Hi. The cell-culture labs we sell benches to keep asking for a bench-top CO2 incubator: a closed cabinet that keeps dishes at 37 °C (settable to 45), in 5% CO2 (sometimes 15%), humid enough that nothing dries out. I want at least 150 litres inside and four shelves. Each shelf should take a dozen standard well plates (127.76 × 85.48 mm) and 6 kg, and pull out 200 mm loaded without tipping. People open it about ten times a day. They want to check on cultures without dumping the gas, and to refill water no more than once a week. It should open with one hand, under 50 N, and the lab must be able to choose which side it opens from.

It stands on a 750 mm deep bench under a cupboard: at most 700 wide and 1,000 high, cord and hose aside. Keep it under 110 kg with water in but no cultures. Power is a 115 V wall socket shared with other kit, so 400 W at most. Gas arrives at 0.3 bar through a hose of 6 mm bore. Contamination is what ruins people's work, so everything loose inside must come out without tools and go through the autoclave at 121 °C; the rest gets wiped with 70% ethanol. And a failed controller must not cook the cultures.

We'd build 3,000 a year, and I need parts and labour under $1,500. We're a sheet-metal shop. Two limits to keep in mind: our brake can't fold a second tall side once the first one is up, and we have only two TIG welders, so weld length on stainless is precious.

The designer's answer:

## What warm, wet air asks of the walls

At 37 °C and 95% humidity the dew point is about 36 °C. Any inside surface one degree colder than the air gets wet, and wet walls grow mould. So every wall, the mouth and the door must be kept as warm as the air.

Loads:
- **Chamber:** about 25 kg with its furniture, plus 24 kg of cultures and 1.5 kg of water, roughly 500 N.
- **Shelf:** 6 kg and its own 1.7 kg, or 38 N a side. Pulled out, nearly all of that hangs on the front support.
- **Water:** one full air change loses 0.171 m³ × 32 g/m³ = 5.5 g. Seventy openings a week take about 0.4 L. At 45 °C it is 0.171 m³ × 52 g/m³ × 70 = 0.6 L.

## Main choices

| Question | Option | At the brief's limits | Result |
|---|---|---|---|
| Even heat | Water jacket | 25 mm of water on 1.5 m² adds 38 kg; 132 kg in all | Over 110 kg |
| | One heater in the air stream | Walls run colder than the air | Condensation |
| | **Foil heaters on the chamber, air gap, foam** | No water to carry | Chosen |
| Chamber | One drawn tub, over 500 mm deep | Several large draw tools for 3,000 a year | Works against the cost aim |
| | **Wrapped sheet and a shallow pressed back** | One lengthwise seam, one round the back; its two tall folds are still to be solved | Chosen |
| Looking in | One solid door | Each look can spill 8.6 L of CO2 | Wastes gas and water |
| | **Solid outer door, glass inner door** | Gas stays in while people look | Chosen |
| Outer case | Top and both sides in one piece | Needs two tall folds | The brake can't |
| | **Top and one side; other side spot-welded** | One tall fold | Chosen |

The price of having no water is a small heat store: the chamber cools sooner in a power cut.

## Fitting 171 litres on a 750 mm bench

The chamber is 490 wide, 665 high and 526 deep inside: 171 L. From back to front there is a 76 mm service bay, a 25 mm foam board, the chamber, the glass and a door with 38 mm of foam. Hatch screws to contrast knob, that is 736 mm. Gas, mains and vents are on the sides of the rear cover, so nothing plugs in behind it.

The side, floor and roof foam is 30 mm thick. The chamber stands on two foam ribs: 500 N over 23,600 mm² is 0.02 MPa. Four lugs on 8 mm nylon spacers tie it to the front frame, and a silicone gasket fills the 3 mm gap round its mouth. No metal wall joins warm to cold there.

## Three heating zones under 400 W

- Chamber walls: sides 2 × 55 W, roof 35 W, mouth 35 W.
- Floor: 55 W, which sets evaporation.
- Door: 60 W, which keeps the glass clear.

That is 295 W. The back has no foil: warm air in the gap behind it and in the rear duct must keep it dry, which is to be tested. Fan, electronics and lamp add 27 W, so everything can run at once on 322 W plus the losses of the ballast and the power supply. Holding 45 °C in a 20 °C room takes about 2.2 m² × 1 W/m²K × 25 K = 55 W through the foam.

A second probe with its own limit circuit is meant to drop all heaters. Behind it, bimetal cut-outs open at 60 °C on the roof heater and 55 °C on the door's. That is too late for cultures, so the limit alone must save them. Its probe runs to the same control board, so the circuit must get a relay and supply that still work when the controller fails.

## Air over the water, gas into the air

A 100 mm fan draws air in at the top of a rear duct and sends it down past a 4 W UV lamp and over the water pan. The duct and pan cover shade the cultures from the lamp. The pan is filled with 1.5 L and an optical sensor warns at 1 L, so 0.5 L covers the week at 37 °C, but not at 45 °C.

CO2 enters by a 6.5 mm barb, passes a filter and reaches a valve that is shut at rest. The infrared sensor reads 0 to 20%. It is heated under a foam hood, and its sampling lines rise so that they drain back.

## Shelves that slide, supports that lift out

Each 450 × 450 mm shelf takes 15 plates. Rails hook into slots at 29 mm steps. Pulled out 200 mm, the shelf's middle is still 29 mm behind the end of its ledge, because the front uprights stand close to the mouth. The balance passes the ledge's end at about 230 mm. The shelf also comes right out for cleaning. A loaded one can come out the same way and fall on someone's feet, so before release each shelf must get a stop that holds it with 6 kg on, between 200 and 230 mm out, and is released by hand, without tools. That need is missed: the model has no stop. A fixed tooth on the rail isn't enough, as lifting the front edge with half the shelf's weight, 7.7 kg × 9.81 / 2 = 38 N, carries it over, and a hand that steadies a loaded shelf can easily do that. Still to be worked out is a catch that also holds against such a lift, works anywhere in the shelf's 2 mm of play to each side, and goes through the autoclave.

Uprights, rails, duct and covers are held by hooks or pins and lift off. The fan pulls off its shaft once its spring clip is removed.

## Two doors for either hand

The glass is 506 × 681 × 5 mm, 4.3 kg, clamped against silicone pads, with flanged nylon sleeves in its hinge holes. It folds the gasket's lip from 8 to 6 mm. I estimate 45 N round the mouth, half of it at the latch. A quarter turn puts a tongue behind a keeper: 0.2 × 22 N × 40 mm = 176 N mm of rubbing there, and perhaps 350 with the knob's own friction.

The outer door, about 10 kg, closes on a magnetic gasket. Its hinges are 700 mm apart, so each takes 100 N × 316 / 700 = 45 N sideways. Spare holes with nuts let both doors move to the other side.

## Pieces, materials and how they are made

| Pieces | Material | Process | What it asks |
|---|---|---|---|
| Case, frame, base, panels, covers, door skin | Galvanised steel DX51D, 1 to 1.5 mm | Punch or laser, brake, spot weld, powder coat | Bend reliefs; bare metal at earths |
| Chamber | Stainless 304, 1 mm | Laser, bend, TIG; back pressed | 20 mm corners |
| Shelves, duct, covers | Stainless 304 | Punch or laser, bend, electropolish | Open bends |
| Uprights, rails, lugs, hooks, hinge leaves | Stainless 304 | Stamped | Enough pieces a year to pay for dies |
| Pan | Stainless 304, 0.8 mm | Pressed | Sloping walls |
| Pins | Stainless 304 | Cold headed | Plain shanks, clip grooves cut after |
| Insulation, hood | Rigid polyurethane foam | Moulded | Draft |
| Inner gasket, stoppers | Silicone | Moulded | Even sections |
| Magnetic gasket | TPE | Extruded, mitred | One section |
| Grip rails | Aluminium 6063-T6 | Extruded | 2 mm walls |
| Console, caps, bezel | ABS | Injection moulded | Draft, even walls |
| Door liner; keypad | ABS; PET | Thermoformed | Sloping sides |
| Fan; latch | PP; acetal | Injection moulded | Draft |
| Inner door | Soda-lime glass | Cut, drilled, toughened | Holes well inside the edge |
| Gas nipple | Brass C360 | Turned from hex bar | |

Motor, heaters, sensors, lamp, valve, filters, power supply, switches, display and fasteners are bought.

## Order of assembly

1. Weld case, side, base, deck and front frame; paint.
2. Weld the chamber with its lugs and hooks; polish; stick on the heaters.
3. Bond in the foam, slide the chamber in from behind, fit the back panel.
4. Mount and wire the bay; close the rear cover.
5. From the front, fit fan, pan, duct, uprights, rails, gasket and shelves.
6. Hang the glass, then build and hang the outer door.

## Check against the brief

| Target | Verdict |
|---|---|
| 150 L | Met: 171 L |
| 700 × 1,000 mm, 750 mm bench | Met: 636 × 904 × 736 mm over hinges, screw heads and knob |
| 110 kg with water | Met: 93 kg at most, plus 1.5 kg |
| 400 W at 115 V | Met: rated 350 W |
| 37 to 45 °C, 5 to 15% CO2, humidity | Heater power and sensor range suffice; control to be tested |
| Weekly refill | At 37 °C 0.4 L needed, 0.5 L available; to be tested. Missed at 45 °C, with 0.6 L needed: the fill must rise or the sensor hang lower |
| Four shelves, 12 plates, 200 mm draw | Plates met: 15. Draw met for an even load, steady to about 230 mm; loaded only at the front, to be tested. Keeping a loaded shelf from coming right out: missed |
| 6 kg a shelf | Sag of the perforated 1 mm sheet to be tested |
| Looking in without losing gas | The glass door stays shut; leakage past its gasket to be tested |
| Opens under 50 N | About 25 N estimated for the outer door, 350 N mm / 24 mm = 15 N for the latch; both to be tested, with wear at ten openings a day |
| Either side | Met: holes and nuts on both sides; the door's two cables move over too, so it is a technician's job |
| 6 mm hose, 0.3 bar | Fits: 6.5 mm barb; its hold on the hose and leaks to be tested |
| Tool-free, 121 °C, ethanol | Loose pieces are stainless, PP and silicone; taking off the fan's clip by hand, repeated cycles and wiping to be tested |
| Failed controller | Not shown: the limit's independence is to be worked out, then tested with the cut-outs |
| $1,500 | Not costed; parts and labour must be priced before release. Served by bent sheet, the wrapped chamber and no water jacket |
| Brake | Case met: one tall fold. Chamber missed: two 665 mm sides. It must become two sheets with one tall fold each, which adds a 0.5 m seam |
| Two TIG welders | Main seams 0.5 + 2.3 = 2.8 m a chamber, 3.3 m with the added one; hours for 3,000 a year to be worked out |

Weak spots: the brake can't fold the chamber as drawn, the limit isn't yet shown to work when the controller fails, a loaded shelf can be pulled right out and fall, and closing the glass by the knob alone, without pushing it in, is about twice as stiff as opening it.

design.py (build123d, millimetres) builds the pieces and their assembly, and ends with product, the parts list, where each made piece names the folder of its shop programs. Its other words: bodies: what moves as one, the first standing still; joins: how the copies of a body hold; joints: a tree, each at 0 in the pose drawn; after: joints that move first; holds_by: the pair that keeps a setting, or hand, or load; lifts_off: kept on by its weight, or free to be pulled out; loose: taken away before the rest moves; stops: copies that meet at the end of a range; followers: pushed along until they touch; springs: their two ends; cables: drawn only; order: each copy with the way it comes from, and how far; show: about six seconds of the product at work; comes_out: pulls right out; beside: lies by the product; pushed: stays until it is moved on; bends: pressed aside as the other moves; in_place: wound, tied or threaded where it sits; carries: the load of its use; yearly: how many are made in a year; spec: the ratings, loads, sizes and flows of such a product; fills: oil, gas, sand, potting or vacuum in a vessel, not drawn. Part 1 of 3:

FILE: design.py
"""CO2 cell culture incubator, 170 L. The back panel lies on y = 0 and the doors face +y."""
from math import cos, radians, sin, tan

from build123d import *


# Sheet: a bend's inside radius is one thickness where no other is given
T, T2, T3 = 1, 1.5, 2
COLLAR = 1.1  # height of a tapped collar
SQUEEZED, TOOTHED = 0.8, 0.8  # fitted heights of a silicone washer of 1 and of a toothed washer
SPACER = 8  # nylon, a thermal break under the chamber's lugs and the CO2 sensor

# Cabinet
W, D, H, BASE_Z = 620, 560, 900, 18
X = W / 2
REAR_FLANGE, LAP, BACK_X, SEAM_Z = 25, 18, X - 4, 102
FRAME_Y, FRAME_FLANGE = D - T2, 30
DECK_Z, LAP_Y, FOAM_T, FOAM_Y = 124, 527, 30, (12, 555)
FOAM_W, FOAM_REBATE, BACK_FOAM_T = 301, 7, 25
FOOT_X, FOOT_Y, WELD_PILOT = 293, (40, 508), 10.5
BRACKET_X, BRACKET_Z, BRACKET_PITCH = 297, 828, 64
BASE_SCREW_Z, STACK_HOLE_Z = 92, 30

# Rear cover
COVER_X, COVER_D, COVER_Z, COVER_FLANGE = 255, 76, (48, 862), 21
STEP_X, STEP_Z = 153, 724
COVER_SCREW_X = 267
VENT_L, VENT_W, VENT_PITCH, VENT_Z = 40, 6, 14.5, (95, 157, 219, 691)
LINK_Z, SUPPLY_Z, WINDOW_D = (440, 658), (135, 350), 66  # windows of the connection and supply panels
HATCH_X, HATCH_Z, HATCH_W, HATCH_H = -31, 315, 100, 166

# Chamber
CH_W, CH_H, CH_R, CH_Z, CH_Y = 490, 665, 20, 497.5, 37
CH_X, FLOOR_Z, DISH_D, RIM_Y = CH_W / 2, CH_Z - CH_H / 2, 20, D + 3
PORT_X, PORT_Z, PORT_BORE, PORT_Y = 195, 774, 30, (-5, 42)
UPRIGHT_Y, UPRIGHT_Z, UPRIGHT_D, HANGER_Z = (130, 535), 500, 12, 280  # the front pair stands under the middle of a half-drawn shelf
HANGER_V = HANGER_Z, 20 - HANGER_Z
SLOT_PITCH, SLOT_COUNT, SLOT_L, SLOT_W, HOOK_DROP = 29, 17, 11, 2, 4
SHELF_W, SHELF_H, SHELF_HOLE, SHELF_HOLE_PITCH = 450, 12, 10, 34
RAIL_H, RAIL_GAP, RAIL_NECK, RAIL_BARB = 16, 5, 6, 2.25
RAIL_Z = [UPRIGHT_Z + k * SLOT_PITCH for k in (-7, -3, 1, 5)]  # middles of the slots in use
DUCT_X, DUCT_Y, DUCT_Z, DUCT_PIN_X, DUCT_PIN_Z = 148, 77, (FLOOR_Z, 812), 160, (300, 700)
FAN_Z, FAN_Y, FAN_D, FAN_HUB, SHAFT_D = 748, 43, 100, 12, 6
MOTOR_STUD, MOTOR_PITCH = 40, 60
MOTOR_Y = CH_Y - T - MOTOR_STUD
RIM_GAP, MOUTH_Y = 3, (503, 552)  # the gasket's foot parts the chamber from the frame; the mouth's heater
HOOD_X, HOOD_H, HOOD_D = 80, 104, 18
PAN_W, PAN_L, PAN_H, PAN_T, PAN_RIM = 250, 340, 35, 0.8, 10
PAN_Y = CH_Y + PAN_L / 2 + 0.1
PAN_COVER_X, PAN_COVER_L, PAN_COVER_H, PAN_COVER_SLOPE, PAN_HOOK_Z = PAN_W / 2 + 3, 285, 80, 6, 215
LAMP_X, LAMP_Y, LAMP_Z = 76, 58, 275
STEM_TAIL, STEM_ACCESS = 8, 26  # the nut slips over the tail, and its socket passes the back panel
LEVEL_Y, LEVEL_Z, LEVEL_L, LEVEL_W = 102, 228, 47, 8  # the water sensor's pivot, length and width; its tip is dry below 1 L
POST_X, POST_D, POST_R, POST_END, LEVEL_LEAD_X = -22, 4, 6, 10, 28
GAS_Y, GAS_Z, VALVE_X, FILTER_X, SENSOR_Z = -25, 316, 110, 182, 520
BARB_D, BARB_Y, HOSE_SPAN, BREATHER = 5, -44, 32, (-22, 270)
ELBOW_R, DRAIN_SPAN, DRAIN_TURN, SENSOR_RISE = 11, 52, 30, 15
GAS_TUBE_WALL, GAS_TUBE_L = 0.8, CH_Y + 6 - BARB_Y
NIPPLE_IN, NIPPLE_OUT, NIPPLE_HEX, NIPPLE_HEAD, NIPPLE_BORE = 22, 23, 14, 4, 3

# Glass door
GLASS_W, GLASS_H, GLASS_T, GLASS_R, GLASS_Y = 506, 681, 5, 28, 566
GLASS_FACE = GLASS_Y + GLASS_T
PIVOT_X, PIVOT_Z, PIVOT_PIN, PIVOT_H, CLAMP_X = 262, (CH_Z - 245, CH_Z + 245), 4, 40, 222
CLAMP_HOLE, LATCH_HOLE, WAVE = 6, 8, 0.6  # the wave washer's fitted height
PIVOT_Y = GLASS_FACE + SQUEEZED - PIVOT_PIN / 2 - 0.1
LATCH_X, KNOB_Y, KNOB_T, TONGUE_L, TONGUE_W = -222, GLASS_FACE + SQUEEZED + 2.1, 4, 47, 20
PEG_D, PEG_R, KEEPER_T, LIP_SQUEEZE = 5.5, 11.5, 2.5, 2

# Outer door
DOOR_Z, DOOR_H, DOOR_Y, SKIN_Y, SKIN_X = 475, 850, 576, 640, 238
HINGE_Y, HINGE_Z, HINGE_PITCH, HINGE_PIN, HINGE_H = 568, (DOOR_Z - 350, DOOR_Z + 350), 40, 6, 60
HINGE_T, KNUCKLE, HINGE_WASHER = 3, 28, 1.6
HINGE_X = X + HINGE_T + HINGE_PIN / 2 + 0.1
LEAD_X, LEAD_Z, CORD_D = 266, (86, 62), 6  # the door's two cords
DOOR_CUT_OUT, DOOR_PROBE = (150, 260), (15, 500)  # on the door's heater
GRIP_X, GRIP_Y, LIP_Y, GRIP_SCREW_Z = 287, 603, 642, (-300, 0, 300)
SEAL_X, SEAL_Z, SEAL_H, SEAL_W, SEAL_SCREW = 297, 495, 772, 16, 13  # middle line of the magnetic gasket
LINER_T, LINER_DISH, RETAINER, RETAINER_LIFT = 2, 24, (8, 3), 1.2
SEAL_BOLT_X, LINER_HOLE = (-200, 0, 200), 4.2  # the warm liner grows under its screws
LINER_Y = DOOR_Y - LINER_T
CONSOLE_W, CONSOLE_Z, CONSOLE_Y, WALL = 190, (556, 765), 648, 2
KEYPAD_W, KEYPAD_Z, KEYPAD_T, KEY_D, KEY_RISE = 168, (562, 747), 0.3, 14, 0.5
LCD_Z, LCD_W, LCD_H, BEZEL_W, BEZEL_H, BEZEL_LIP = 712, 132, 40, 154, 60, 1.2
KEY_BOARD_Y, KEY_BOARD_W, KEY_BOARD_H, KEY_BOARD_Z, PCB_T = 635.3, 160, 190, 663, 1.6
ENTER, KEY_H, KEY_TRAVEL = (-36, 617), 13, 0.25
ROUND_KEYS = [(x, z) for z in (633, 615, 597, 579) for x in (57, 38, 19)] + [(ENTER[0] + u, ENTER[1] + v) for u, v in ((0, 0), (19, 0), (-19, 0), (0, 17), (0, -17))]
LONG_KEY, LONG_KEYS = (24, 12), [(-20, 666), (-49, 666)]
CONTRAST, LIMIT_TRIMMER, LIMIT_LAMP, KEY_PORT, PROBE_PORT = (57, 656), (70, 669), (57, 669), (15, 652), (18, 677)
KEY_BOARD_HOLES = [(x, z) for x in (-74, 74) for z in (574, 645, 752)] + [(0, 588), (0, 648)]

# Electrical bay
BOARD_X, BOARD_Z, BOARD_W, BOARD_H, STANDOFF = -166, 335, 150, 160, 10
BOARD_HOLES = [(u, v) for u in (-71, 71) for v in (-40, 74)] + [(0, -30)]
MAINS_PITCH = 7.5
MAINS_PORTS = {name: (-59.5 + 17 * k, -70) for k, name in enumerate(("mains", "supply", "cut-out", "wall", "floor", "door", "fan", "lamp"))}
SIGNAL_PORTS = {name: (u, 72) for name, u in zip(("alarm", "console", "switch", "air", "limit", "water", "valve", "sensor"), (-58, -40, -22, -8, 8, 24, 40, 56))} | {"12 V": (-66, 10)}
PSU, BALLAST, EARTH, BOND = (-170, 170), (30, 170), (200, 200), (130, 170)  # the cord's earth has a screw of its own
PSU_L, PSU_W, PSU_H, PSU_STEP, PSU_HOLES, PSU_PITCH = 62.5, 51, 28, 14, 39, 7.62
JACKET_LEAD, SWITCH_LEAD, DOOR_LEAD = (-60, 420), (-170, 540), (-110, 75)

# Inside of the bought mains switch; lengths and depths run from the rocker's pivot
ROCKER_TILT, ROCKER_PIVOT, ROCKER_ARM, POLE_X = 10, 2, (15, 4.4, 11), 5
TOGGLE_D, TOGGLE_L, TOGGLE_SPRING = 2.5, 7, 6  # each pole's plunger, and its spring's fitted length
BLADE_L, BLADE_W, BLADE_T, BLADE_SLOPE = 12, 4, 0.5, 10
RIDGE = (TOGGLE_D / 2 + (TOGGLE_SPRING + TOGGLE_L - TOGGLE_D / 2) * cos(radians(ROCKER_TILT + BLADE_SLOPE))) / cos(radians(BLADE_SLOPE))

UP, DOWN = (Align.CENTER, Align.CENTER, Align.MIN), (Align.CENTER, Align.CENTER, Align.MAX)
SIDES = (-1, 1)


def rear(x, z, y=0):
    """A place on a face that looks to the rear; its z points out of the face."""
    return Plane((x, y, z), x_dir=(1, 0, 0), z_dir=(0, -1, 0)).location


def front(x, z, y=D):
    return Plane((x, y, z), x_dir=(-1, 0, 0), z_dir=(0, 1, 0)).location


def side(x, y, z):
    """A place on a face that looks away from the middle."""
    s = 1 if x > 0 else -1
    return Plane((x, y, z), x_dir=(0, s, 0), z_dir=(s, 0, 0)).location


def behind(places, depth):
    """The same places on the far face of a wall."""
    return [p * Pos(0, 0, -depth) * Rot(0, 180, 0) for p in places]


def lifted(places, height):
    return [p * Pos(0, 0, height) for p in places]


# Places of screws and fittings
BRACKETS = [rear(s * BRACKET_X, BRACKET_Z) for s in SIDES]
BRACKET_SCREWS = [p * Pos(0, s * BRACKET_PITCH / 2) for p in BRACKETS for s in SIDES]
BASE_SCREWS = [rear(s * BRACKET_X, BASE_SCREW_Z) for s in SIDES]
STACK_HOLES = [rear(s * BRACKET_X, STACK_HOLE_Z) for s in SIDES]
CASE_NUTS = sorted(behind(BRACKET_SCREWS + BASE_SCREWS + STACK_HOLES, T2 + T), key=lambda p: p.position.X)
DECK_SCREWS = [rear(s * 200, DECK_Z - 13) for s in SIDES]
COVER_HOOKS = [rear(-COVER_SCREW_X, 723), rear(COVER_SCREW_X, 690)]
COVER_SCREWS = [rear(-COVER_SCREW_X, 138), rear(COVER_SCREW_X, 118)]
COVER_SPARES = [rear(s * COVER_SCREW_X, 420) for s in SIDES]
HATCH_SCREWS = [rear(HATCH_X, HATCH_Z + v, -COVER_D) for v in (-68, 75)]
PANEL_X = COVER_X - T
LINK_SCREWS = [rear(-238, z) for z in (LINK_Z[0] - 2, LINK_Z[1] + 2)]
SUPPLY_SCREWS = [rear(238, z) for z in (SUPPLY_Z[0] - 2, SUPPLY_Z[1] + 2)]
BLANK = side(-PANEL_X, -31, 573)
BLANK_SCREWS = [BLANK * Pos(u * 21, v * 20) for u in SIDES for v in SIDES]
ALARM, BLIND, STARTER = side(-PANEL_X, -19, 500), side(-PANEL_X, -49, 500), side(-PANEL_X, -31, 464)
NIPPLE, GLAND = side(PANEL_X, GAS_Y, GAS_Z), side(PANEL_X, -36, 160)
SWITCH, FUSE, PANEL_EARTH = side(PANEL_X, -36, 262), side(PANEL_X, -36, 222), side(PANEL_X, -56, 195)
ARM = Rot(180 - ROCKER_TILT, 0, 0)  # z runs down the rocker's arm, switched off
POLES = [Pos(s * POLE_X, 0) for s in SIDES]
TOGGLES = [SWITCH * p * ARM for p in POLES]
FEET = [Pos(s * FOOT_X, y, BASE_Z) for s in SIDES for y in FOOT_Y]
CASE_HINGE_HOLES, DOOR_HINGE_HOLES = ([side(s * X, HINGE_Y + u * HINGE_PITCH / 2, z + v * HINGE_PITCH / 2) for s in SIDES for z in HINGE_Z for v in SIDES] for u in SIDES)
TOP_PLUGS = [Pos(s * 255, 546, H) for s in SIDES]
BIG_PLUGS = [side(s * X, 545, 40) for s in SIDES]
LUG_SCREWS = [front(s * PIVOT_X, CH_Z + v * 150) for s in SIDES for v in SIDES]
PIVOT_SCREWS = [front(PIVOT_X, z + v * 10) for z in PIVOT_Z for v in SIDES]
KEEPER_SCREWS = [front(-PIVOT_X, CH_Z - v) for v in (24, 40)]
SPARE_SCREWS = [front(-p.position.X, 2 * CH_Z - p.position.Z) for p in PIVOT_SCREWS + KEEPER_SCREWS]  # for the glass door hung the other way
CLAMP_SCREWS = [front(CLAMP_X, z + v * 11, GLASS_FACE) for z in PIVOT_Z for v in SIDES]
LATCH = front(LATCH_X, CH_Z, GLASS_FACE)
DOOR_SWITCH, BASE_LEADS = front(-200, 855), [rear(DOOR_LEAD[0] - s * 15, DOOR_LEAD[1]) for s in SIDES]
FRAME_LEADS, LINER_LEADS = ([face(-s * LEAD_X, z, y) for s in SIDES for z in LEAD_Z] for face, y in ((front, D), (rear, LINER_Y)))  # the second pair is spare
DOOR_EARTH, CASE_EARTH, CHAMBER_EARTH = Pos(200, 588, DOOR_Z - DOOR_H / 2 + T), rear(150, 75), rear(PIVOT_X, 230, 62)  # a fifth lug is the chamber's earth tab
STEMS = [front(x, z, CH_Y) for x, z in ((-LAMP_X, LAMP_Z), (LAMP_X, LAMP_Z), (-80, 640), (80, 640), (LEVEL_LEAD_X, LEVEL_Z))]  # lamp holders, probes, the water sensor's lead
# CO2, sample out and back, vent; the wet lines rise from their tubes and drain back
GAS_TUBES = [front(x, z, CH_Y) for x, z in ((VALVE_X, GAS_Z + HOSE_SPAN), (-25, SENSOR_Z - HOSE_SPAN), (25, SENSOR_Z - HOSE_SPAN), BREATHER)]
VENT = rear(*BREATHER, BARB_Y)
VENT_FILTER = Pos(BREATHER[0], BARB_Y - 1 - ELBOW_R, BREATHER[1] + 32)
DRAIN = VENT_FILTER * Pos(0, 0, 18) * Rot(0, 0, DRAIN_TURN)
PORT, SHAFT = front(PORT_X, PORT_Z, CH_Y), front(0, FAN_Z, CH_Y)
UPRIGHTS = [side(s * CH_X, y, UPRIGHT_Z) * Rot(0, 180, 0) for s in SIDES for y in UPRIGHT_Y]
SEATS, HANGERS = [p * Pos(0, -HANGER_Z) for p in UPRIGHTS], [p * Pos(0, v) for p in UPRIGHTS for v in HANGER_V]
DUCT_PINS = [front(s * DUCT_PIN_X, z, CH_Y) for s in SIDES for z in DUCT_PIN_Z]
BACK_HOLES = (STEMS, 10.2), (GAS_TUBES + DUCT_PINS, BARB_D), ([SHAFT], 12), ([PORT], PORT_BORE + 2 * T), ([front(POST_X, LEVEL_Z, CH_Y)], POST_D)
SHELF_Y = DUCT_Y + SHELF_W / 2
SHELF_Z = [z - SLOT_L / 2 - RAIL_H / 2 + T for z in RAIL_Z]  # the rails' ledges
MOTOR, VALVE, SENSOR, BOARD = rear(0, FAN_Z, MOTOR_Y), rear(VALVE_X, GAS_Z), rear(0, SENSOR_Z, -SPACER), rear(BOARD_X, BOARD_Z)
UNIT_SCREWS = [rear(*BALLAST) * Pos(s * 40, 0) for s in SIDES] + [VALVE * Pos(-8, s * 19) for s in SIDES]
SENSOR_SCREWS, MOTOR_HOLES = [rear(s * 58, SENSOR_Z + SENSOR_RISE) for s in SIDES], GridLocations(MOTOR_PITCH, MOTOR_PITCH, 2, 2).locations
MOTOR_SCREWS = [MOTOR * p for p in MOTOR_HOLES]
PSU_POSTS, PSU_SCREWS = GridLocations(PSU_L + 16, PSU_W - 14, 2, 2).locations, GridLocations(PSU_HOLES, 0, 2, 1).locations
STANDOFFS = [BOARD * Pos(u, v) for u, v in BOARD_HOLES] + [rear(*PSU) * p for p in PSU_POSTS]
GRIP_SCREWS = [side(s * (SKIN_X - T), 626, DOOR_Z + v) * Rot(0, 180, 0) for s in SIDES for v in GRIP_SCREW_Z]
SEAL_SCREWS = [rear(s * (SEAL_X - SEAL_SCREW), DOOR_Z + v, LINER_Y) for s in SIDES for v in GRIP_SCREW_Z]
SEAL_BOLTS = [rear(x, SEAL_Z + s * (SEAL_H / 2 - SEAL_SCREW), LINER_Y) for s in SIDES for x in SEAL_BOLT_X]
CONSOLE_SCREWS = [rear(s * 87, z, SKIN_Y - T) for s in SIDES for z in (590, 740)]
CAP_SCREWS = [front(s * 79, 831, SKIN_Y) for s in SIDES]


# Features
def strip(axis, start, end, t, *points, r=None):
    """A bent strip from start to end along an axis; points follow one face, and the metal lies to their left."""
    plane, way = {"x": (Plane.YZ, 1), "y": (Plane.XZ, -1), "z": (Plane.XY, 1)}[axis]
    near = [Vector(p) for p in points]
    left = [Vector(0, 0, 1).cross(b - a).normalized() for a, b in zip(near, near[1:])]
    mitres = [left[0], *[(a + b) / (1 + a.dot(b)) for a, b in zip(left, left[1:])], left[-1]]
    far = [p + m * t for p, m in zip(near, mitres)]
    with BuildPart() as part:
        with BuildSketch(plane.offset(way * start)) as edge:
            Polygon(*near, *far[::-1], align=None)
            for k in range(1, len(near) - 1):
                outer, inner = (near[k], far[k]) if left[k - 1].cross(left[k]).Z > 0 else (far[k], near[k])
                for corner, radius in ((outer, (r or t) + t), (inner, r or t)):
                    fillet(edge.vertices().sort_by_distance(corner)[0], radius)
        extrude(amount=end - start, dir=plane.z_dir * way)
    return part.part


def block(x, y, z, mode=Mode.ADD):
    """A box between two values on each axis."""
    with Locations((sum(x) / 2, sum(y) / 2, sum(z) / 2)):
        Box(abs(x[1] - x[0]), abs(y[1] - y[0]), abs(z[1] - z[0]), mode=mode)


def holes(places, d, depth=4):
    with Locations(*places):
        Hole(d / 2, depth)


def posts(places, d, height):
    with Locations(*places):
        Cylinder(d / 2, height, align=UP)


def collars(places, d, t):
    """Tapped collars, drawn into the far side of the sheet."""
    posts(behind(places, t), d + t, COLLAR)
    holes(places, d, t + COLLAR)


def keyholes(places, neck, eye, drop):
    """The neck is centred on the place, and the eye lies below it."""
    holes([p * Pos(0, -drop) for p in places], eye, 2)
    holes(places, neck, 2)
    with Locations(*[p * Pos(0, -drop / 2) for p in places]):
        Box(neck, drop, 4, mode=Mode.SUBTRACT)


def keyed_hole(place, d, flats):
    """Two flats keep the fitting from turning."""
    with BuildSketch(Plane(place)) as hole:
        Circle(d / 2)
        Rectangle(d, flats, mode=Mode.INTERSECT)
    extrude(hole.sketch, amount=T, both=True, mode=Mode.SUBTRACT)


def hook(root, wall, seat):
    """Outline of a tab from root that hooks through a slot whose lower end is at seat, in a wall that begins at wall."""
    s, top = (1 if wall > root else -1), seat + SLOT_L - HOOK_DROP - 1
    low = seat - HOOK_DROP
    return [(root, top), (wall + s * 7, top), (wall + s * 7, low), (wall + s * (T + 0.4), low), (wall + s * (T + 0.4), seat), (wall, seat)]


def turned(*points):
    """A body of revolution about z from (radius, height) points."""
    with BuildPart() as part:
        with BuildSketch(Plane.XZ):
            Polygon(*points, align=None)
        revolve(axis=Axis.Z)
    return part.part


def dish(w, l, h, corner, bend, slope, t, rim):
    """A drawn tray that stands on z = 0 with a flat rim at z = h; w and l are outside, under the rim."""
    with BuildPart() as part:
        for inset, mode in ((0, Mode.ADD), (t, Mode.SUBTRACT)):
            with BuildPart(mode=mode) as form:
                with BuildSketch(Plane.XY.offset(h - t + inset)):
                    RectangleRounded(w - 2 * inset, l - 2 * inset, corner - inset)
                extrude(amount=t - h, taper=slope)
                fillet(form.edges().group_by(Axis.Z)[0], bend - inset)
                with BuildSketch(Plane.XY.offset(h - t + inset)):
                    RectangleRounded(*rim)
                extrude(amount=t)
                fillet(form.faces().filter_by(Axis.Z).sort_by(Axis.Z)[1].inner_wires()[0].edges(), 2 * t + inset)
    return part.part


# Cabinet
def add_rear_flange(s, top):
    """The rear flange and the holes of one side of the case."""
    add(strip("z", BASE_Z + 4, top, T, *[(s * (X - REAR_FLANGE), T2), (s * X, T2), (s * X, 10)][::s]))
    holes(CASE_NUTS, 6.4)
    holes(CASE_HINGE_HOLES, 5.5)
    holes(BIG_PLUGS, 12)


def make_case():  # the top and one side; the brake can't turn both, so the other is spot-welded on
    with BuildPart() as case:
        add(strip("y", T2 + 2 * T, D, T, (X, H), (-X, H), (-X, BASE_Z)))
        add(strip("x", 3 - X, X - REAR_FLANGE - 1, T, (10, H), (T2, H), (T2, H - REAR_FLANGE)))
        add_rear_flange(-1, H - 3)
        with Locations(rear(15 - X, H - 15, T2) * Rot(0, 0, -45)):
            Box(40, 1.2, 2 * T, mode=Mode.SUBTRACT)  # mitre of the rear flanges
        holes(TOP_PLUGS, 5)
    return case.part


def make_side_panel():
    with BuildPart() as panel:
        block((X - T, X), (T2 + 2 * T, D), (BASE_Z, H - 3 * T))
        block((X - T, X), (LAP_Y + 2, D), (BASE_Z, H - T))
        add(strip("y", 6, LAP_Y, T, (X, H - 10), (X, H - T), (X - LAP, H - T)))
        add_rear_flange(1, H - 4)
    return panel.part


def make_front_frame():
    x, top, back = X - T, H - T, D - FRAME_FLANGE
    with BuildPart() as frame:
        add(strip("z", BASE_Z + 4, top - 3, T2, (x, back), (x, D), (-x, D), (-x, back)))
        add(strip("x", 3 - x, x - 3, T2, (D, top - 10), (D, top), (back, top)))
        with BuildSketch(Plane(front(0, CH_Z))):
            RectangleRounded(CH_W + 2 * (T + RIM_GAP), CH_H + 2 * (T + RIM_GAP), CH_R + T + RIM_GAP)
        extrude(amount=-T2, mode=Mode.SUBTRACT)
        holes(CASE_HINGE_HOLES, 6.4)
        holes(PIVOT_SCREWS + KEEPER_SCREWS + SPARE_SCREWS, 5.4)
        holes(LUG_SCREWS, 4.5)
        holes(TOP_PLUGS, 7)
        holes(BIG_PLUGS, 14)
        holes([DOOR_SWITCH, *FRAME_LEADS], 12)
    return frame.part


def make_base():
    x, lip = X - T, BASE_Z + 25
    with BuildPart() as base:
        add(strip("x", -BACK_X, BACK_X, T2, (0, SEAM_Z), (0, BASE_Z), (FRAME_Y - 3, BASE_Z)))
        add(strip("x", -FOOT_X, FOOT_X, T2, (FRAME_Y - 10, BASE_Z), (FRAME_Y, BASE_Z), (FRAME_Y, lip)))
        add(strip("y", 6, LAP_Y, T2, (-x, lip), (-x, BASE_Z), (x, BASE_Z), (x, lip)))
        holes(FEET, WELD_PILOT)
        holes(BASE_SCREWS + STACK_HOLES, 5.5)
        holes(BASE_LEADS, 12)
        holes([CASE_EARTH], 5.4)
    return base.part


def make_deck():  # its side flanges stand up, where the welding gun reaches them
    x, under, low, high = X - T, DECK_Z - T2, DECK_Z - 24, DECK_Z + 22
    with BuildPart() as deck:
        add(strip("y", 6, LAP_Y, T2, (-x, high), (-x, under), (x, under), (x, high)))
        block((5 - x, x - 5), (LAP_Y, FRAME_Y - 0.5), (under, DECK_Z))  # shuts the jacket off from the plinth
        add(strip("x", -250, 250, T2, (12, DECK_Z), (T2, DECK_Z), (T2, low)))
        holes(DECK_SCREWS, 5.4)
    return deck.part


def make_back_panel():
    with BuildPart() as panel:
        block((-BACK_X, BACK_X), (0, T2), (SEAM_Z + 0.5, H - 4))
        collars(COVER_HOOKS + COVER_SCREWS + COVER_SPARES + LINK_SCREWS + SUPPLY_SCREWS + UNIT_SCREWS + SENSOR_SCREWS + [rear(*EARTH), rear(*BOND)], 4, T2)
        holes(BRACKET_SCREWS, 5.5)
        holes(DECK_SCREWS, 4.5)
        holes(STANDOFFS, 4.2)
        holes(MOTOR_SCREWS + [SHAFT, rear(*JACKET_LEAD), rear(*SWITCH_LEAD)], 12, CH_Y + 1)
        holes(STEMS, STEM_ACCESS, CH_Y + 1)
        holes(GAS_TUBES, 9, CH_Y + 1)
        holes([PORT], PORT_BORE + 4, CH_Y + 1)
    return panel.part


def make_wall_bracket():
    half, hat, height = BRACKET_PITCH / 2 + 10, 22, 28
    with BuildPart() as bracket:
        add(strip("x", -11, 11, T3, (-half, 0), (T3 - hat, 0), (T3 - hat, height - T3), (hat - T3, height - T3), (hat - T3, 0), (half, 0)))
        ends = bracket.edges().filter_by(Axis.Z).group_by(Axis.Y)
        fillet(ends[0] + ends[-1], 3)
        holes([Pos(0, s * BRACKET_PITCH / 2) for s in SIDES], 5.5)
    return bracket.part


def make_foam(width, margin):
    """A slab that reaches the front frame; its rebate clears the flanges, nuts and plugs."""
    with BuildPart() as foam:
        with BuildSketch(Plane.XY.offset(FOAM_REBATE)):
            RectangleRounded(width, FOAM_Y[1] - FOAM_Y[0], 3)
        extrude(amount=FOAM_T - FOAM_REBATE, taper=1.5)
        with BuildSketch(Plane.XY.offset(FOAM_REBATE)):
            with Locations((0, (LAP_Y - FOAM_Y[1]) / 2)):
                RectangleRounded(width - 2 * margin, LAP_Y - FOAM_Y[0] - 2, 3)
        extrude(amount=-FOAM_REBATE, taper=1.5)
    return foam.part


def make_side_foam():
    return make_foam(H - T - DECK_Z - 2 * FOAM_T - 1, 1)


def make_end_foam():  # half of the floor or roof; the chamber stands on the rib
    with BuildPart() as foam:
        add(make_foam(FOAM_W, LAP))
        with BuildSketch(Plane.XY.offset(FOAM_T)):
            RectangleRounded(30, 420, 5)
        extrude(amount=FLOOR_Z - T - DECK_Z - FOAM_T, taper=5)
    return foam.part


def make_back_foam():
    middle = (H - T + DECK_Z) / 2
    passages = (GAS_TUBES + MOTOR_SCREWS + [SHAFT, rear(*JACKET_LEAD), rear(*SWITCH_LEAD)], 17), (STEMS, STEM_ACCESS + 2), ([PORT], PORT_BORE + 4)
    with BuildPart() as foam:
        with BuildSketch(Plane(front(0, middle, T2))):
            RectangleRounded(2 * (X - FOAM_T - 2), H - T - DECK_Z - 2 * FOAM_T - 2, 3)
            for places, d in passages:
                with Locations(*[(-p.position.X, p.position.Z - middle) for p in places]):
                    Circle(d / 2, mode=Mode.SUBTRACT)
        extrude(amount=BACK_FOAM_T, taper=1.5)
        with Locations(*lifted(COVER_HOOKS + COVER_SPARES + LINK_SCREWS + SUPPLY_SCREWS[1:] + UNIT_SCREWS + SENSOR_SCREWS + STANDOFFS[:5] + [rear(*EARTH), rear(*BOND)], -T2)):
            Cone(4, 5, 9, align=DOWN, mode=Mode.SUBTRACT)  # room for the screws' tips
    return foam.part


def make_hood_hollow():
    with BuildPart() as hollow:
        with BuildSketch():
            RectangleRounded(140, 96, 8)
        extrude(amount=COVER_D - 8, taper=1.5)
        with BuildSketch():
            with Locations((-45, -53)):
                Rectangle(9, 20)
        extrude(amount=8, taper=5)  # for the sensor's lead
    return hollow.part


def make_sensor_hood():  # under it the heated sensor keeps its tubes and hoses over the dew point
    with BuildPart() as hood:
        with BuildSketch():
            RectangleRounded(160, 116, 12)
        extrude(amount=COVER_D - 2, taper=1.5)
        add(make_hood_hollow(), mode=Mode.SUBTRACT)
    return hood.part


# Rear cover and panels
def make_rear_cover():  # the seams round its top and step are welded shut and dressed
    (low, top), x, y, tip = COVER_Z, COVER_X, -COVER_D, COVER_X + COVER_FLANGE
    walls, edge, seam = {-1: (top, LINK_Z), 1: (STEP_Z, SUPPLY_Z)}, STEP_X - 1.5, x - T - 0.2
    with BuildPart() as cover:
        add(strip("z", low + 2, STEP_Z - 2, T, (-x, -2), (-x, y), (x, y), (x, -2)))
        add(strip("z", low + 2, top - 2, T, (-x, -2), (-x, y), (edge, y)))
        add(strip("x", 2 - x, edge, T, (-0.2, top), (y, top), (y, top - 10)))
        add(strip("x", STEP_X, x - 2, T, (-0.2, STEP_Z), (y, STEP_Z), (y, STEP_Z - 10)))
        add(strip("x", 2 - x, x - 2, T, (y, low + 10), (y, low), (-0.2, low)))
        block((-seam, STEP_X), (y + 2, -0.2), (top - T, top))
        block((STEP_X, seam), (y + 2, -0.2), (STEP_Z - T, STEP_Z))
        block((edge, STEP_X), (y, y + T), (STEP_Z - 4, STEP_Z), Mode.SUBTRACT)  # bend relief
        with Locations(Pos((DRAIN * Pos(0, DRAIN_SPAN)).position.X, 0, low)):
            Box(10, 34, 4, mode=Mode.SUBTRACT)  # the vent's hose leaves here
        for s, (end, window) in walls.items():
            block((s * (x - T), s * x), (y + 2, -2), (low, end))  # the side walls close the corners
            for z0, z1 in ((low + 15, window[0]), (window[1], end)):
                add(strip("z", z0, z1, T, *[(s * tip, 0), (s * (x - T), 0), (s * (x - T), -10)][::s]))
                for z, size in ((z0, 4), (z1, 15 if z1 == top else 4)):
                    with Locations(rear(s * tip, z) * Rot(0, 0, 45)):
                        Box(size * 2**0.5, size * 2**0.5, 4, mode=Mode.SUBTRACT)
            with BuildSketch(Plane(side(s * x, 0, sum(window) / 2))):
                RectangleRounded(2 * WINDOW_D, window[1] - window[0], 5)
            extrude(amount=-T, mode=Mode.SUBTRACT)
            with BuildSketch(Plane(side(s * x, -35.5, 0))):
                with Locations(*[(0, z) for z in (VENT_Z if s < 0 else (95, 400, 462, 691))]), GridLocations(VENT_PITCH, 0, 4, 1):
                    SlotOverall(VENT_L, VENT_W, rotation=90)
            extrude(amount=-T, mode=Mode.SUBTRACT)
        with Locations(rear(HATCH_X, HATCH_Z + 3, y)):
            Box(HATCH_W - 20, HATCH_H - 46, 4, mode=Mode.SUBTRACT)
        holes(HATCH_SCREWS, 5.4)
        keyholes(COVER_HOOKS, 4.5, 9, 6)
        holes(COVER_SCREWS + COVER_SPARES, 4.5)
    return cover.part


def make_step_plate():  # the cover's blank has no metal for this wall, so it is welded in
    top = COVER_Z[1]
    with BuildPart() as plate:
        add(strip("z", STEP_Z - 3, top - 2, T, (STEP_X - 18, T - COVER_D), (STEP_X, T - COVER_D), (STEP_X, -0.2)))
        block((STEP_X - T, STEP_X), (3 - COVER_D, -0.2), (top - 2, top - T))
    return plate.part


def make_hatch():
    with BuildPart() as hatch:
        with BuildSketch(Plane(rear(HATCH_X, HATCH_Z, -COVER_D))):
            RectangleRounded(HATCH_W, HATCH_H, 4)
        extrude(amount=T)
        keyholes(HATCH_SCREWS, 4.5, 8.5, 5)
    return hatch.part


def make_connection_panel():
    with BuildPart() as panel:
        add(strip("z", LINK_Z[0] - 10, LINK_Z[1] + 10, T, (-228, 0), (-PANEL_X, 0), (-PANEL_X, 4 - COVER_D)))
        holes(LINK_SCREWS, 4.5)
        holes(BLANK_SCREWS, 4.2)
        holes([BLANK * Pos(0, 73)], 9)  # calibration gas
        holes([BLANK * Pos(0, 52), BLANK * Pos(0, -42)], 2.5)
        holes([BLIND], 20)
        keyed_hole(STARTER, 24, 23)
        with Locations(BLANK):
            Box(30, 56, 4, mode=Mode.SUBTRACT)  # for an interface card
        with Locations(ALARM):
            Box(10, 30, 4, mode=Mode.SUBTRACT)
    return panel.part


def make_blanking_plate():
    with BuildPart() as plate:
        with BuildSketch(Plane(BLANK)):
            RectangleRounded(54, 79, 2)
        extrude(amount=T)
        holes(BLANK_SCREWS, 3.4)
    return plate.part


def make_supply_panel():
    with BuildPart() as panel:
        add(strip("z", SUPPLY_Z[0] - 10, SUPPLY_Z[1] + 10, T, (PANEL_X, 4 - COVER_D), (PANEL_X, 0), (228, 0)))
        holes(SUPPLY_SCREWS + [PANEL_EARTH], 4.5)
        holes([NIPPLE], 10.2)
        holes([GLAND], 16.2)
        keyed_hole(FUSE, 12, 11)
        with Locations(SWITCH):
            Box(22, 19.2, 4, mode=Mode.SUBTRACT)
    return panel.part


def make_power_plate():  # carries the power supply, whose screws enter from below
    with BuildPart() as plate:
        with BuildSketch():
            RectangleRounded(PSU_L + 30, PSU_W, 3)
        extrude(amount=T3)
        holes(PSU_POSTS + PSU_SCREWS, 3.4)
    return plate.part


def make_gas_nipple():  # barb for hose of 4 to 6 bore outside, M10 x 1 through the panel
    with BuildPart() as nipple:
        add(make_nut(NIPPLE_BORE, NIPPLE_HEX, NIPPLE_HEAD))
        add(turned((0, -NIPPLE_IN), (2.1, -NIPPLE_IN), (BARB_D / 2, 1 - NIPPLE_IN), (BARB_D / 2, -10), (4.4, -10), (5, -9.4), (5, -2), (4.2, -2), (4.2, 0), (3.25, 0),
                   (3.25, NIPPLE_OUT - 8), (2.6, NIPPLE_OUT - 8), (2.6, NIPPLE_OUT - 6), (3.25, NIPPLE_OUT - 6), (2.4, NIPPLE_OUT), (0, NIPPLE_OUT)))
        Hole(NIPPLE_BORE / 2)
    return nipple.part


# Chamber and its furniture
def make_chamber():
    x, low, top = CH_X + T, FLOOR_Z - T, FLOOR_Z + CH_H + T
    with BuildPart() as chamber:
        add(strip("y", CH_Y - T + DISH_D, RIM_Y, T, (-0.05, top), (-x, top), (-x, low), (x, low), (x, top), (0.05, top), r=CH_R))
    return chamber.part


def make_chamber_form(inset, depth):
    with BuildPart() as form:
        with BuildSketch(Plane(front(0, CH_Z, CH_Y - T + inset))):
            RectangleRounded(CH_W + 2 * (T - inset), CH_H + 2 * (T - inset), CH_R + T - inset)
        extrude(amount=depth)
        fillet(form.edges().group_by(Axis.Y)[0], 10 - inset)
    return form.part


def make_chamber_back():
    with BuildPart() as back:
        add(make_chamber_form(0, DISH_D))
        add(make_chamber_form(T, DISH_D), mode=Mode.SUBTRACT)
        for places, d in BACK_HOLES:
            holes(places, d)
    return back.part


def make_chamber_lug():
    wall = CH_X + T - PIVOT_X
    with BuildPart() as lug:
        add(strip("y", -20, 20, T2, (10, 0), (wall, 0), (wall, -24)))
        collars([Location()], 4, T2)
    return lug.part


def make_tube(outside, wall, length):
    with BuildPart() as tube:
        Cylinder(outside / 2, length, align=UP)
        Hole(outside / 2 - wall)
    return tube.part


def make_port_tube():
    return make_tube(PORT_BORE + 2 * T, T, PORT_Y[1] - PORT_Y[0])


def make_gas_tube():
    return make_tube(BARB_D, GAS_TUBE_WALL, GAS_TUBE_L)


def make_port_ring():
    return make_washer(PORT_BORE + 2 * T - 0.4, 58, 3)


def make_port_stopper():  # tapered, hollow from the small end; z = 0 is the port's mouth
    with BuildPart() as stopper:
        add(turned((0, 10), (0, 6), (11.5, 6), (12, -14), (14.4, -14), (15.4, 0), (16.2, 10)))
        fillet(stopper.edges().group_by(Axis.Z)[-1], 3)
    return stopper.part


def make_duct_pin():
    neck = T + 0.3
    with BuildPart() as pin:
        add(turned((0, -T - 0.5), (2.5, -T - 0.5), (2.5, neck), (4.5, neck), (4.5, neck + 1.5), (4, neck + 2), (0, neck + 2)))
    return pin.part


def make_sensor_post():  # the water sensor swings on it, over the pan's rim either way
    with BuildPart() as post:
        with BuildLine(Plane.XY.offset(LEVEL_Z)) as path:
            FilletPolyline((POST_X, CH_Y - 2 * T), (POST_X, LEVEL_Y), (POST_END, LEVEL_Y), radius=POST_R)
        with BuildSketch(Plane(front(POST_X, LEVEL_Z, CH_Y - 2 * T))):
            Circle(POST_D / 2)
        sweep(path=path.wire())
    return post.part


def make_wall_hook(width):  # z = 0 is the wall, y = 0 the step
    with BuildPart() as clip:
        add(strip("x", -width / 2, width / 2, T, (-18, 0), (0, 0), (0, UPRIGHT_D + T), (8, UPRIGHT_D + T)))
    return clip.part


def make_hanger():
    return make_wall_hook(14)


def make_seat():
    return make_wall_hook(30)


def make_upright():  # stands on its seat; two hangers keep it at the wall and plumb
    with BuildPart() as upright:
        add(strip("y", -HANGER_Z, HANGER_Z + 20, T, (12, 0), (12, UPRIGHT_D), (-12, UPRIGHT_D), (-12, 0)))
        with Locations((0, 0, UPRIGHT_D)), GridLocations(0, SLOT_PITCH, 1, SLOT_COUNT):
            Box(SLOT_W, SLOT_L, 4, mode=Mode.SUBTRACT)
        for v in HANGER_V:
            block((-7.3, 7.3), (v - 11, v + 1), (0, UPRIGHT_D), Mode.SUBTRACT)
    return upright.part


def make_shelf_rail():  # x = 0 is the uprights' face, z = 0 the lower end of their slots
    half, web, low = (UPRIGHT_Y[1] - UPRIGHT_Y[0] + T) / 2, -RAIL_GAP - T, -RAIL_H / 2
    barb = [(-1, 0), (T + 0.4, 0), (T + 0.4, 0.8 - RAIL_BARB), (T + 1.2, -RAIL_BARB), (7, -RAIL_BARB)]
    with BuildPart() as rail:
        add(strip("y", 4 - half, half - 4, T, (web - 16, low), (web + T, low), (web + T, low + RAIL_H), (web - 7, low + RAIL_H)))
        add(strip("z", low + 2, low + RAIL_H - 2, T, (0, half), (web, half), (web, -half), (0, -half)))
        with BuildSketch(Plane.XZ.offset(half - T), Plane.XZ.offset(-half)):
            Polygon(*barb, *[(u, RAIL_NECK - v) for u, v in barb[::-1]], align=None)  # barbed both ways: levered up, it catches above the slot
        extrude(amount=T, dir=(0, -1, 0))
    return rail.part


def make_shelf():  # front edge turned down, back edge up
    half = SHELF_W / 2
    with BuildPart() as shelf:
        add(strip("y", 3 - half, half - 3, T, (half, 0), (half, SHELF_H), (-half, SHELF_H), (-half, 0)))
        add(strip("x", 14 - half, half - 14, T, (half, 0), (half, SHELF_H), (T - half, SHELF_H), (T - half, 2 * SHELF_H)))
        holes([p * Pos(0, 0, SHELF_H) for p in GridLocations(SHELF_HOLE_PITCH, SHELF_HOLE_PITCH, 12, 12)], SHELF_HOLE)
    return shelf.part


def make_duct():
    (low, top), tip = DUCT_Z, DUCT_PIN_X + 12
    with BuildPart() as duct:
        add(strip("z", low, top - 2, T, (tip, CH_Y + T), (DUCT_X, CH_Y + T), (DUCT_X, DUCT_Y), (-DUCT_X, DUCT_Y), (-DUCT_X, CH_Y + T), (-tip, CH_Y + T)))
        add(strip("x", 2 - DUCT_X, DUCT_X - 2, T, (DUCT_Y, top - 10), (DUCT_Y, top), (CH_Y + 1, top)))
        for half, height in ((PAN_COVER_X, PAN_H + 3), (PAN_COVER_X - 10, PAN_COVER_H - 4)):  # the pan slides under, the air leaves over it
            block((-half, half), (DUCT_Y - T, DUCT_Y), (low, low + height), Mode.SUBTRACT)
        block((-tip, tip), (CH_Y, CH_Y + DISH_D), (low, low + 15), Mode.SUBTRACT)  # clears the chamber's cove
        holes([front(0, FAN_Z, DUCT_Y)], 0.7 * FAN_D)
        slots = [(s * (PAN_COVER_X - T / 2), PAN_HOOK_Z) for s in SIDES] + [(s * (HOOD_X - T / 2), FAN_Z + v) for s in SIDES for v in (-35, 35)]
        with Locations(*[front(x, z + SLOT_L / 2, DUCT_Y) for x, z in slots]):
            Box(SLOT_W, SLOT_L, 4, mode=Mode.SUBTRACT)
        keyholes([p * Pos(0, -0.2) for p in DUCT_PINS], 5.4, 10, 9)
    return duct.part


def make_fan_cover():  # z = 0 is the fan's axis, y = 0 the duct's face
    half = HOOD_H / 2
    with BuildPart() as cover:
        add(strip("z", 2 - half, half - 2, T, (HOOD_X, 0), (HOOD_X, HOOD_D), (-HOOD_X, HOOD_D), (-HOOD_X, 0)))
        add(strip("x", 2 - HOOD_X, HOOD_X - 2, T, (0, -half), (HOOD_D, -half), (HOOD_D, half), (0, half)))
        with BuildSketch(Plane.YZ.offset(-HOOD_X), Plane.YZ.offset(HOOD_X - T)):
            for v in (-35, 35):
                Polygon(*hook(1, 0, v), (1, v), align=None)
        extrude(amount=T, dir=(1, 0, 0))
        with BuildSketch(Plane(front(0, 10, HOOD_D))):
            with GridLocations(48, 11, 3, 6):
                SlotOverall(VENT_L, VENT_W)
        extrude(amount=-T, mode=Mode.SUBTRACT)
    return cover.part


def make_pan_cover():  # its walls guide the pan; y = 0 is the duct's face, z = 0 the floor
    x, slope = PAN_COVER_X, tan(radians(PAN_COVER_SLOPE))
    with BuildPart() as cover:
        with Locations(Pos(0, 0, PAN_COVER_H) * Rot(-PAN_COVER_SLOPE, 0, 0)):
            add(strip("y", 1, PAN_COVER_L, T, (x, -6), (x, 0), (-x, 0), (-x, -6)))
        with BuildSketch(Plane.YZ.offset(-x), Plane.YZ.offset(x - T)):
            end = PAN_COVER_L - 4
            Polygon((0, 0), (end, 0), (end, PAN_COVER_H - 5 - end * slope), (0, PAN_COVER_H - 5), align=None)
            Polygon(*hook(1, 0, PAN_HOOK_Z - FLOOR_Z), (1, PAN_HOOK_Z - FLOOR_Z), align=None)
        extrude(amount=T, dir=(1, 0, 0))
    return cover.part


def make_pan(trim=0):
    return dish(PAN_W - 2 * PAN_RIM, PAN_L - 2 * PAN_RIM, PAN_H, 30, 8, 8, PAN_T, (PAN_W + 2 * trim, PAN_L + 2 * trim, 30 + PAN_RIM))


def make_fan_bore():  # slides onto the shaft's flat; only the tips of the hub's jaws grip
    with BuildPart() as bore:
        with BuildSketch():
            Circle(SHAFT_D / 2 + 0.06)
            with Locations((SHAFT_D - 0.44, 0)):
                Rectangle(SHAFT_D, SHAFT_D, mode=Mode.SUBTRACT)
        extrude(amount=FAN_HUB, taper=0.5)
    return bore.part


def make_fan():
    with BuildPart() as fan:
        with BuildSketch():
            Circle(FAN_D / 2)
        extrude(amount=WALL)
        with BuildSketch(Plane.XY.offset(WALL)):
            with PolarLocations(FAN_D / 2 - 11, 12):
                Rectangle(20, 1.8)
        extrude(amount=22, taper=0.6)
        with BuildSketch():
            Circle(SHAFT_D)
        extrude(amount=FAN_HUB, taper=1)
        add(make_fan_bore(), mode=Mode.SUBTRACT)
        with BuildSketch(Plane.XY.offset(FAN_HUB)):  # a spring clip closes this slit, which runs down to the disc
            Rectangle(1.6, 3 * SHAFT_D)
        extrude(amount=WALL - FAN_HUB, taper=1.5, mode=Mode.SUBTRACT)
    return fan.part

# Glass door
def make_inner_gasket():  # 45 Shore A; its barbed foot snaps in round the chamber's rim, below the pan's path; the lip is drawn free, and the glass folds it down
    lip, inner, outer = GLASS_Y - D + LIP_SQUEEZE, T - 0.1, T + RIM_GAP + 0.1
    foot = [(inner, -6), (outer - 1.2, -6), (outer + 0.7, -T2 - 0.4), (outer + 0.7, -T2), (outer, -T2), (outer, 0)]
    with BuildPart() as gasket:
        with BuildSketch(mode=Mode.PRIVATE) as path:
            RectangleRounded(CH_W, CH_H, CH_R)
        with BuildSketch(Plane.XZ.shift_origin((CH_X, 0, 0))):
            Polygon(*foot, (7, 0), (7, 2), (2.4, 4.5), (4.9, lip - 0.4), (4.2, lip), (inner, 4.5), align=None)
        sweep(path=path.sketch.wire())
    return gasket.part


def make_glass():
    with BuildPart() as glass:
        with BuildSketch(Plane(front(0, CH_Z, GLASS_Y))):
            RectangleRounded(GLASS_W, GLASS_H, GLASS_R)
        extrude(amount=GLASS_T)
        holes(CLAMP_SCREWS, CLAMP_HOLE, GLASS_T)
        holes([LATCH], LATCH_HOLE, GLASS_T)
    return glass.part


def make_knuckle(t, pin, length, low, top):
    """A leaf that runs from y = -length and curls three quarters round the z axis."""
    r = pin / 2 + 0.1
    with BuildPart() as leaf:
        with BuildSketch(Plane.XY.offset(low)):
            Circle(r + t)
            Circle(r, mode=Mode.SUBTRACT)
            Rectangle(r + t, r + t, align=(Align.MAX, Align.MAX), mode=Mode.SUBTRACT)
            with Locations((-r, 0)):
                Rectangle(t, length, align=(Align.MAX, Align.MAX))
        extrude(amount=top - low)
    return leaf.part


def make_glass_leaf():
    with BuildPart() as leaf:
        add(make_knuckle(T2, PIVOT_PIN, PIVOT_X - CLAMP_X + 10, -PIVOT_H / 2, PIVOT_H / 2))
        fillet(leaf.edges().filter_by(Axis.X).group_by(Axis.Y)[0], 4)
        holes([side(-3, CLAMP_X - PIVOT_X, v * 11) for v in SIDES], 4.5)
    return leaf.part


def make_glass_pad():
    with BuildPart() as pad:
        with BuildSketch():
            RectangleRounded(20, PIVOT_H, 4)
        extrude(amount=T)
        holes([Pos(0, v * 11) for v in SIDES], CLAMP_HOLE - 0.2)  # seals round the sleeves
    return pad.part


def make_pivot_bracket():
    half, axis = PIVOT_H / 2 + 0.2 + T3, PIVOT_Y - D
    with BuildPart() as bracket:
        add(strip("x", -7, 7, T3, (-half, axis + 5), (-half, 0), (half, 0), (half, axis + 5)))
        fillet(bracket.edges().filter_by(Axis.Y).group_by(Axis.Z)[-1], 4)
        holes([Pos(0, v * 10) for v in SIDES], 4.5)
        holes([rear(0, axis)], PIVOT_PIN + 0.2, half)
    return bracket.part


def make_pin(d, grip, groove, clip):
    """A headed hinge pin that hangs from z = 0, with a groove for its clip."""
    r, g = d / 2, groove / 2
    with BuildPart() as pin:
        add(turned((0, 2), (r + 1.5, 2), (r + 2, 1.5), (r + 2, 0), (r, 0), (r, -grip), (g, -grip), (g, -grip - clip - 0.05), (r, -grip - clip - 0.05), (r, -grip - 2.5), (r - 0.5, -grip - 3), (0, -grip - 3)))
    return pin.part


PIVOT_GRIP, HINGE_GRIP = PIVOT_H + 2 * T3 + 0.6, HINGE_H + 0.2


def make_pivot_pin():
    return make_pin(PIVOT_PIN, PIVOT_GRIP, 3.2, 0.6)


def make_hinge_pin():
    return make_pin(HINGE_PIN, HINGE_GRIP, 5, 0.7)


def make_latch_bush():  # z = 0 lies on its seal; the spigot sets the squeeze of both seals, and the peg stops the knob both ways
    top, low, r = KNOB_Y - GLASS_FACE - SQUEEZED + KNOB_T + WAVE, -GLASS_T - 2 * SQUEEZED, LATCH_HOLE / 2 - 0.1
    with BuildPart() as bush:
        add(turned((2.65, low), (r - 0.1, low), (r, 0), (15, 0), (15, 2), (5, 2), (5, top), (2.65, top)))
        posts([Pos(0, -PEG_R, 2)], PEG_D, KNOB_T)
        holes([Pos(0, -PEG_R, 2 + KNOB_T)], 2, KNOB_T)
    return bush.part


def make_latch_knob():
    with BuildPart() as knob:
        with BuildSketch():
            Circle(20)
            SlotOverall(56, 5, rotation=90)
            with Locations((TONGUE_L / 2, 0)):
                RectangleRounded(TONGUE_L, TONGUE_W, 2)
        extrude(amount=KNOB_T, taper=0.6)
        with BuildSketch(Plane.XY.offset(KNOB_T)):
            Circle(19.5)
            Circle(16.3, mode=Mode.SUBTRACT)
            with Locations((0, 22), (0, -22)):
                SlotOverall(10, 3.2, rotation=90)  # wings for finger and thumb
            Circle(16.3, mode=Mode.SUBTRACT)
        extrude(amount=14, taper=1)
        with Locations(Pos(TONGUE_L, -TONGUE_W / 2, KNOB_T) * Rot(45, 0, 0)):
            Box(50, 2.2, 2.2, mode=Mode.SUBTRACT)  # ramp
        Hole(5.12)
        with BuildSketch():
            SlotArc(Edge.make_circle(PEG_R, start_angle=180, end_angle=270), PEG_D + 0.2)
        extrude(amount=KNOB_T, mode=Mode.SUBTRACT)
    return knob.part


def make_keeper():  # the flared lip draws the tongue in
    web, lip, flare = -TONGUE_W / 2 - 1, KNOB_Y + KNOB_T - D, radians(25)
    with BuildPart() as keeper:
        add(strip("x", -7, 7, KEEPER_T, (-48, 0), (web, 0), (web, lip), (8, lip), (8 + 9 * cos(flare), lip + 9 * sin(flare))))
        holes([Pos(0, p.position.Z - CH_Z) for p in KEEPER_SCREWS], 4.5)
    return keeper.part


# Outer door
def make_leaf(*knuckles):  # alike up and down, so that the door hangs on either side
    r, half = HINGE_PIN / 2 + 0.1, HINGE_H / 2
    with BuildPart() as leaf:
        for low, top in knuckles:
            add(make_knuckle(HINGE_T, HINGE_PIN, 10, low, top))
        block((-r - HINGE_T, -r), (-HINGE_PITCH / 2 - 8, -7), (-half, half))
        fillet(leaf.edges().filter_by(Axis.X).group_by(Axis.Y)[0], 4)
        holes([side(-r, -HINGE_PITCH / 2, v * HINGE_PITCH / 2) for v in SIDES], 5.5)
    return leaf.part


def make_hinge_leaf():
    gap = KNUCKLE / 2 + HINGE_WASHER
    return make_leaf((-HINGE_H / 2, -gap), (gap, HINGE_H / 2))


def make_door_leaf():  # stands on the lower washer, and is clear of the upper
    return make_leaf((0.4 - KNUCKLE / 2, KNUCKLE / 2))


GRIP_FRONT = [(SKIN_X, 614), (SKIN_X, LIP_Y + 1), (GRIP_X, LIP_Y + 1), (X, LIP_Y - 2), (X, LIP_Y - 11)]
GRIP_SIDE = [(SEAL_X - 18, DOOR_Y), (X, DOOR_Y), (X, GRIP_Y), (GRIP_X, GRIP_Y + 11), (GRIP_X, LIP_Y)]


def make_grip_rail():
    half = DOOR_H / 2
    with BuildPart() as rail:
        add(strip("z", -half, half, WALL, *GRIP_FRONT[::-1], r=1))
        add(strip("z", -half, half, WALL, *GRIP_SIDE, r=0.5))
        holes([Pos(0, 0, -DOOR_Z) * p for p in DOOR_HINGE_HOLES[4:]], 6.4)
        holes([Pos(0, 0, -DOOR_Z) * p for p in GRIP_SCREWS[3:]], 3.3)
        holes([Pos(0, 0, -DOOR_Z) * p for p in SEAL_SCREWS[3:]], 2.3, 5)
    return rail.part


def make_rail_cap(s):
    outline = [(SKIN_X, D + 4), (X, D + 4), *GRIP_SIDE[2:4], (GRIP_X, LIP_Y - 8), (X, LIP_Y - 8), (X, LIP_Y - 1), (GRIP_X, LIP_Y + 2), (SKIN_X, LIP_Y + 2)]
    with BuildPart() as cap:
        with BuildSketch() as plan:
            Polygon(*[(s * x, y) for x, y in outline][::s], align=None)
            fillet(plan.vertices(), 2)
        extrude(amount=3, taper=3)
        with BuildSketch():  # ribs that go into the rail
            with Locations((s * (SKIN_X + GRIP_X) / 2, LIP_Y - 2)):
                Rectangle(36, 2)
            with Locations((s * (X - 3), DOOR_Y + 13)):
                Rectangle(2, 18)
        extrude(amount=-6, taper=0.6)
    return cap.part


def make_left_cap():
    return make_rail_cap(1)


def make_right_cap():
    return make_rail_cap(-1)


def make_door_skin():
    low, top = DOOR_Z - DOOR_H / 2, DOOR_Z + DOOR_H / 2
    with BuildPart() as skin:
        add(strip("z", low + 2, top - 2, T, (SKIN_X, 616), (SKIN_X, SKIN_Y), (-SKIN_X, SKIN_Y), (-SKIN_X, 616)))
        add(strip("x", 2 - SKIN_X, SKIN_X - 2, T, (LINER_Y, low), (SKIN_Y, low), (SKIN_Y, top), (LINER_Y, top)))
        with Locations(front(0, KEY_BOARD_Z, SKIN_Y)):
            Box(KEY_BOARD_W + 3, KEY_BOARD_H + 3, 4, mode=Mode.SUBTRACT)
        holes(GRIP_SCREWS + [DOOR_EARTH], 4.5)
        holes(CONSOLE_SCREWS, 3.2)
        holes(CAP_SCREWS, 2.2)
    return skin.part


def make_liner_sheet():  # dished to clear the latch
    return rear(0, SEAL_Z - 4, DOOR_Y + LINER_DISH) * dish(2 * (SEAL_X - 22), SEAL_H - 60, LINER_DISH + LINER_T, 20, 6, 10, LINER_T, (W + 60, H + 60, 5))


def make_door_liner():
    with BuildPart() as liner:
        add(make_liner_sheet())
        block((-SEAL_X - 8, SEAL_X + 8), (D, SKIN_Y), (DOOR_Z - DOOR_H / 2 + 1.5, H - 1.5), Mode.INTERSECT)
        holes(SEAL_SCREWS + SEAL_BOLTS, LINER_HOLE)
        holes(LINER_LEADS, 12)
    return liner.part
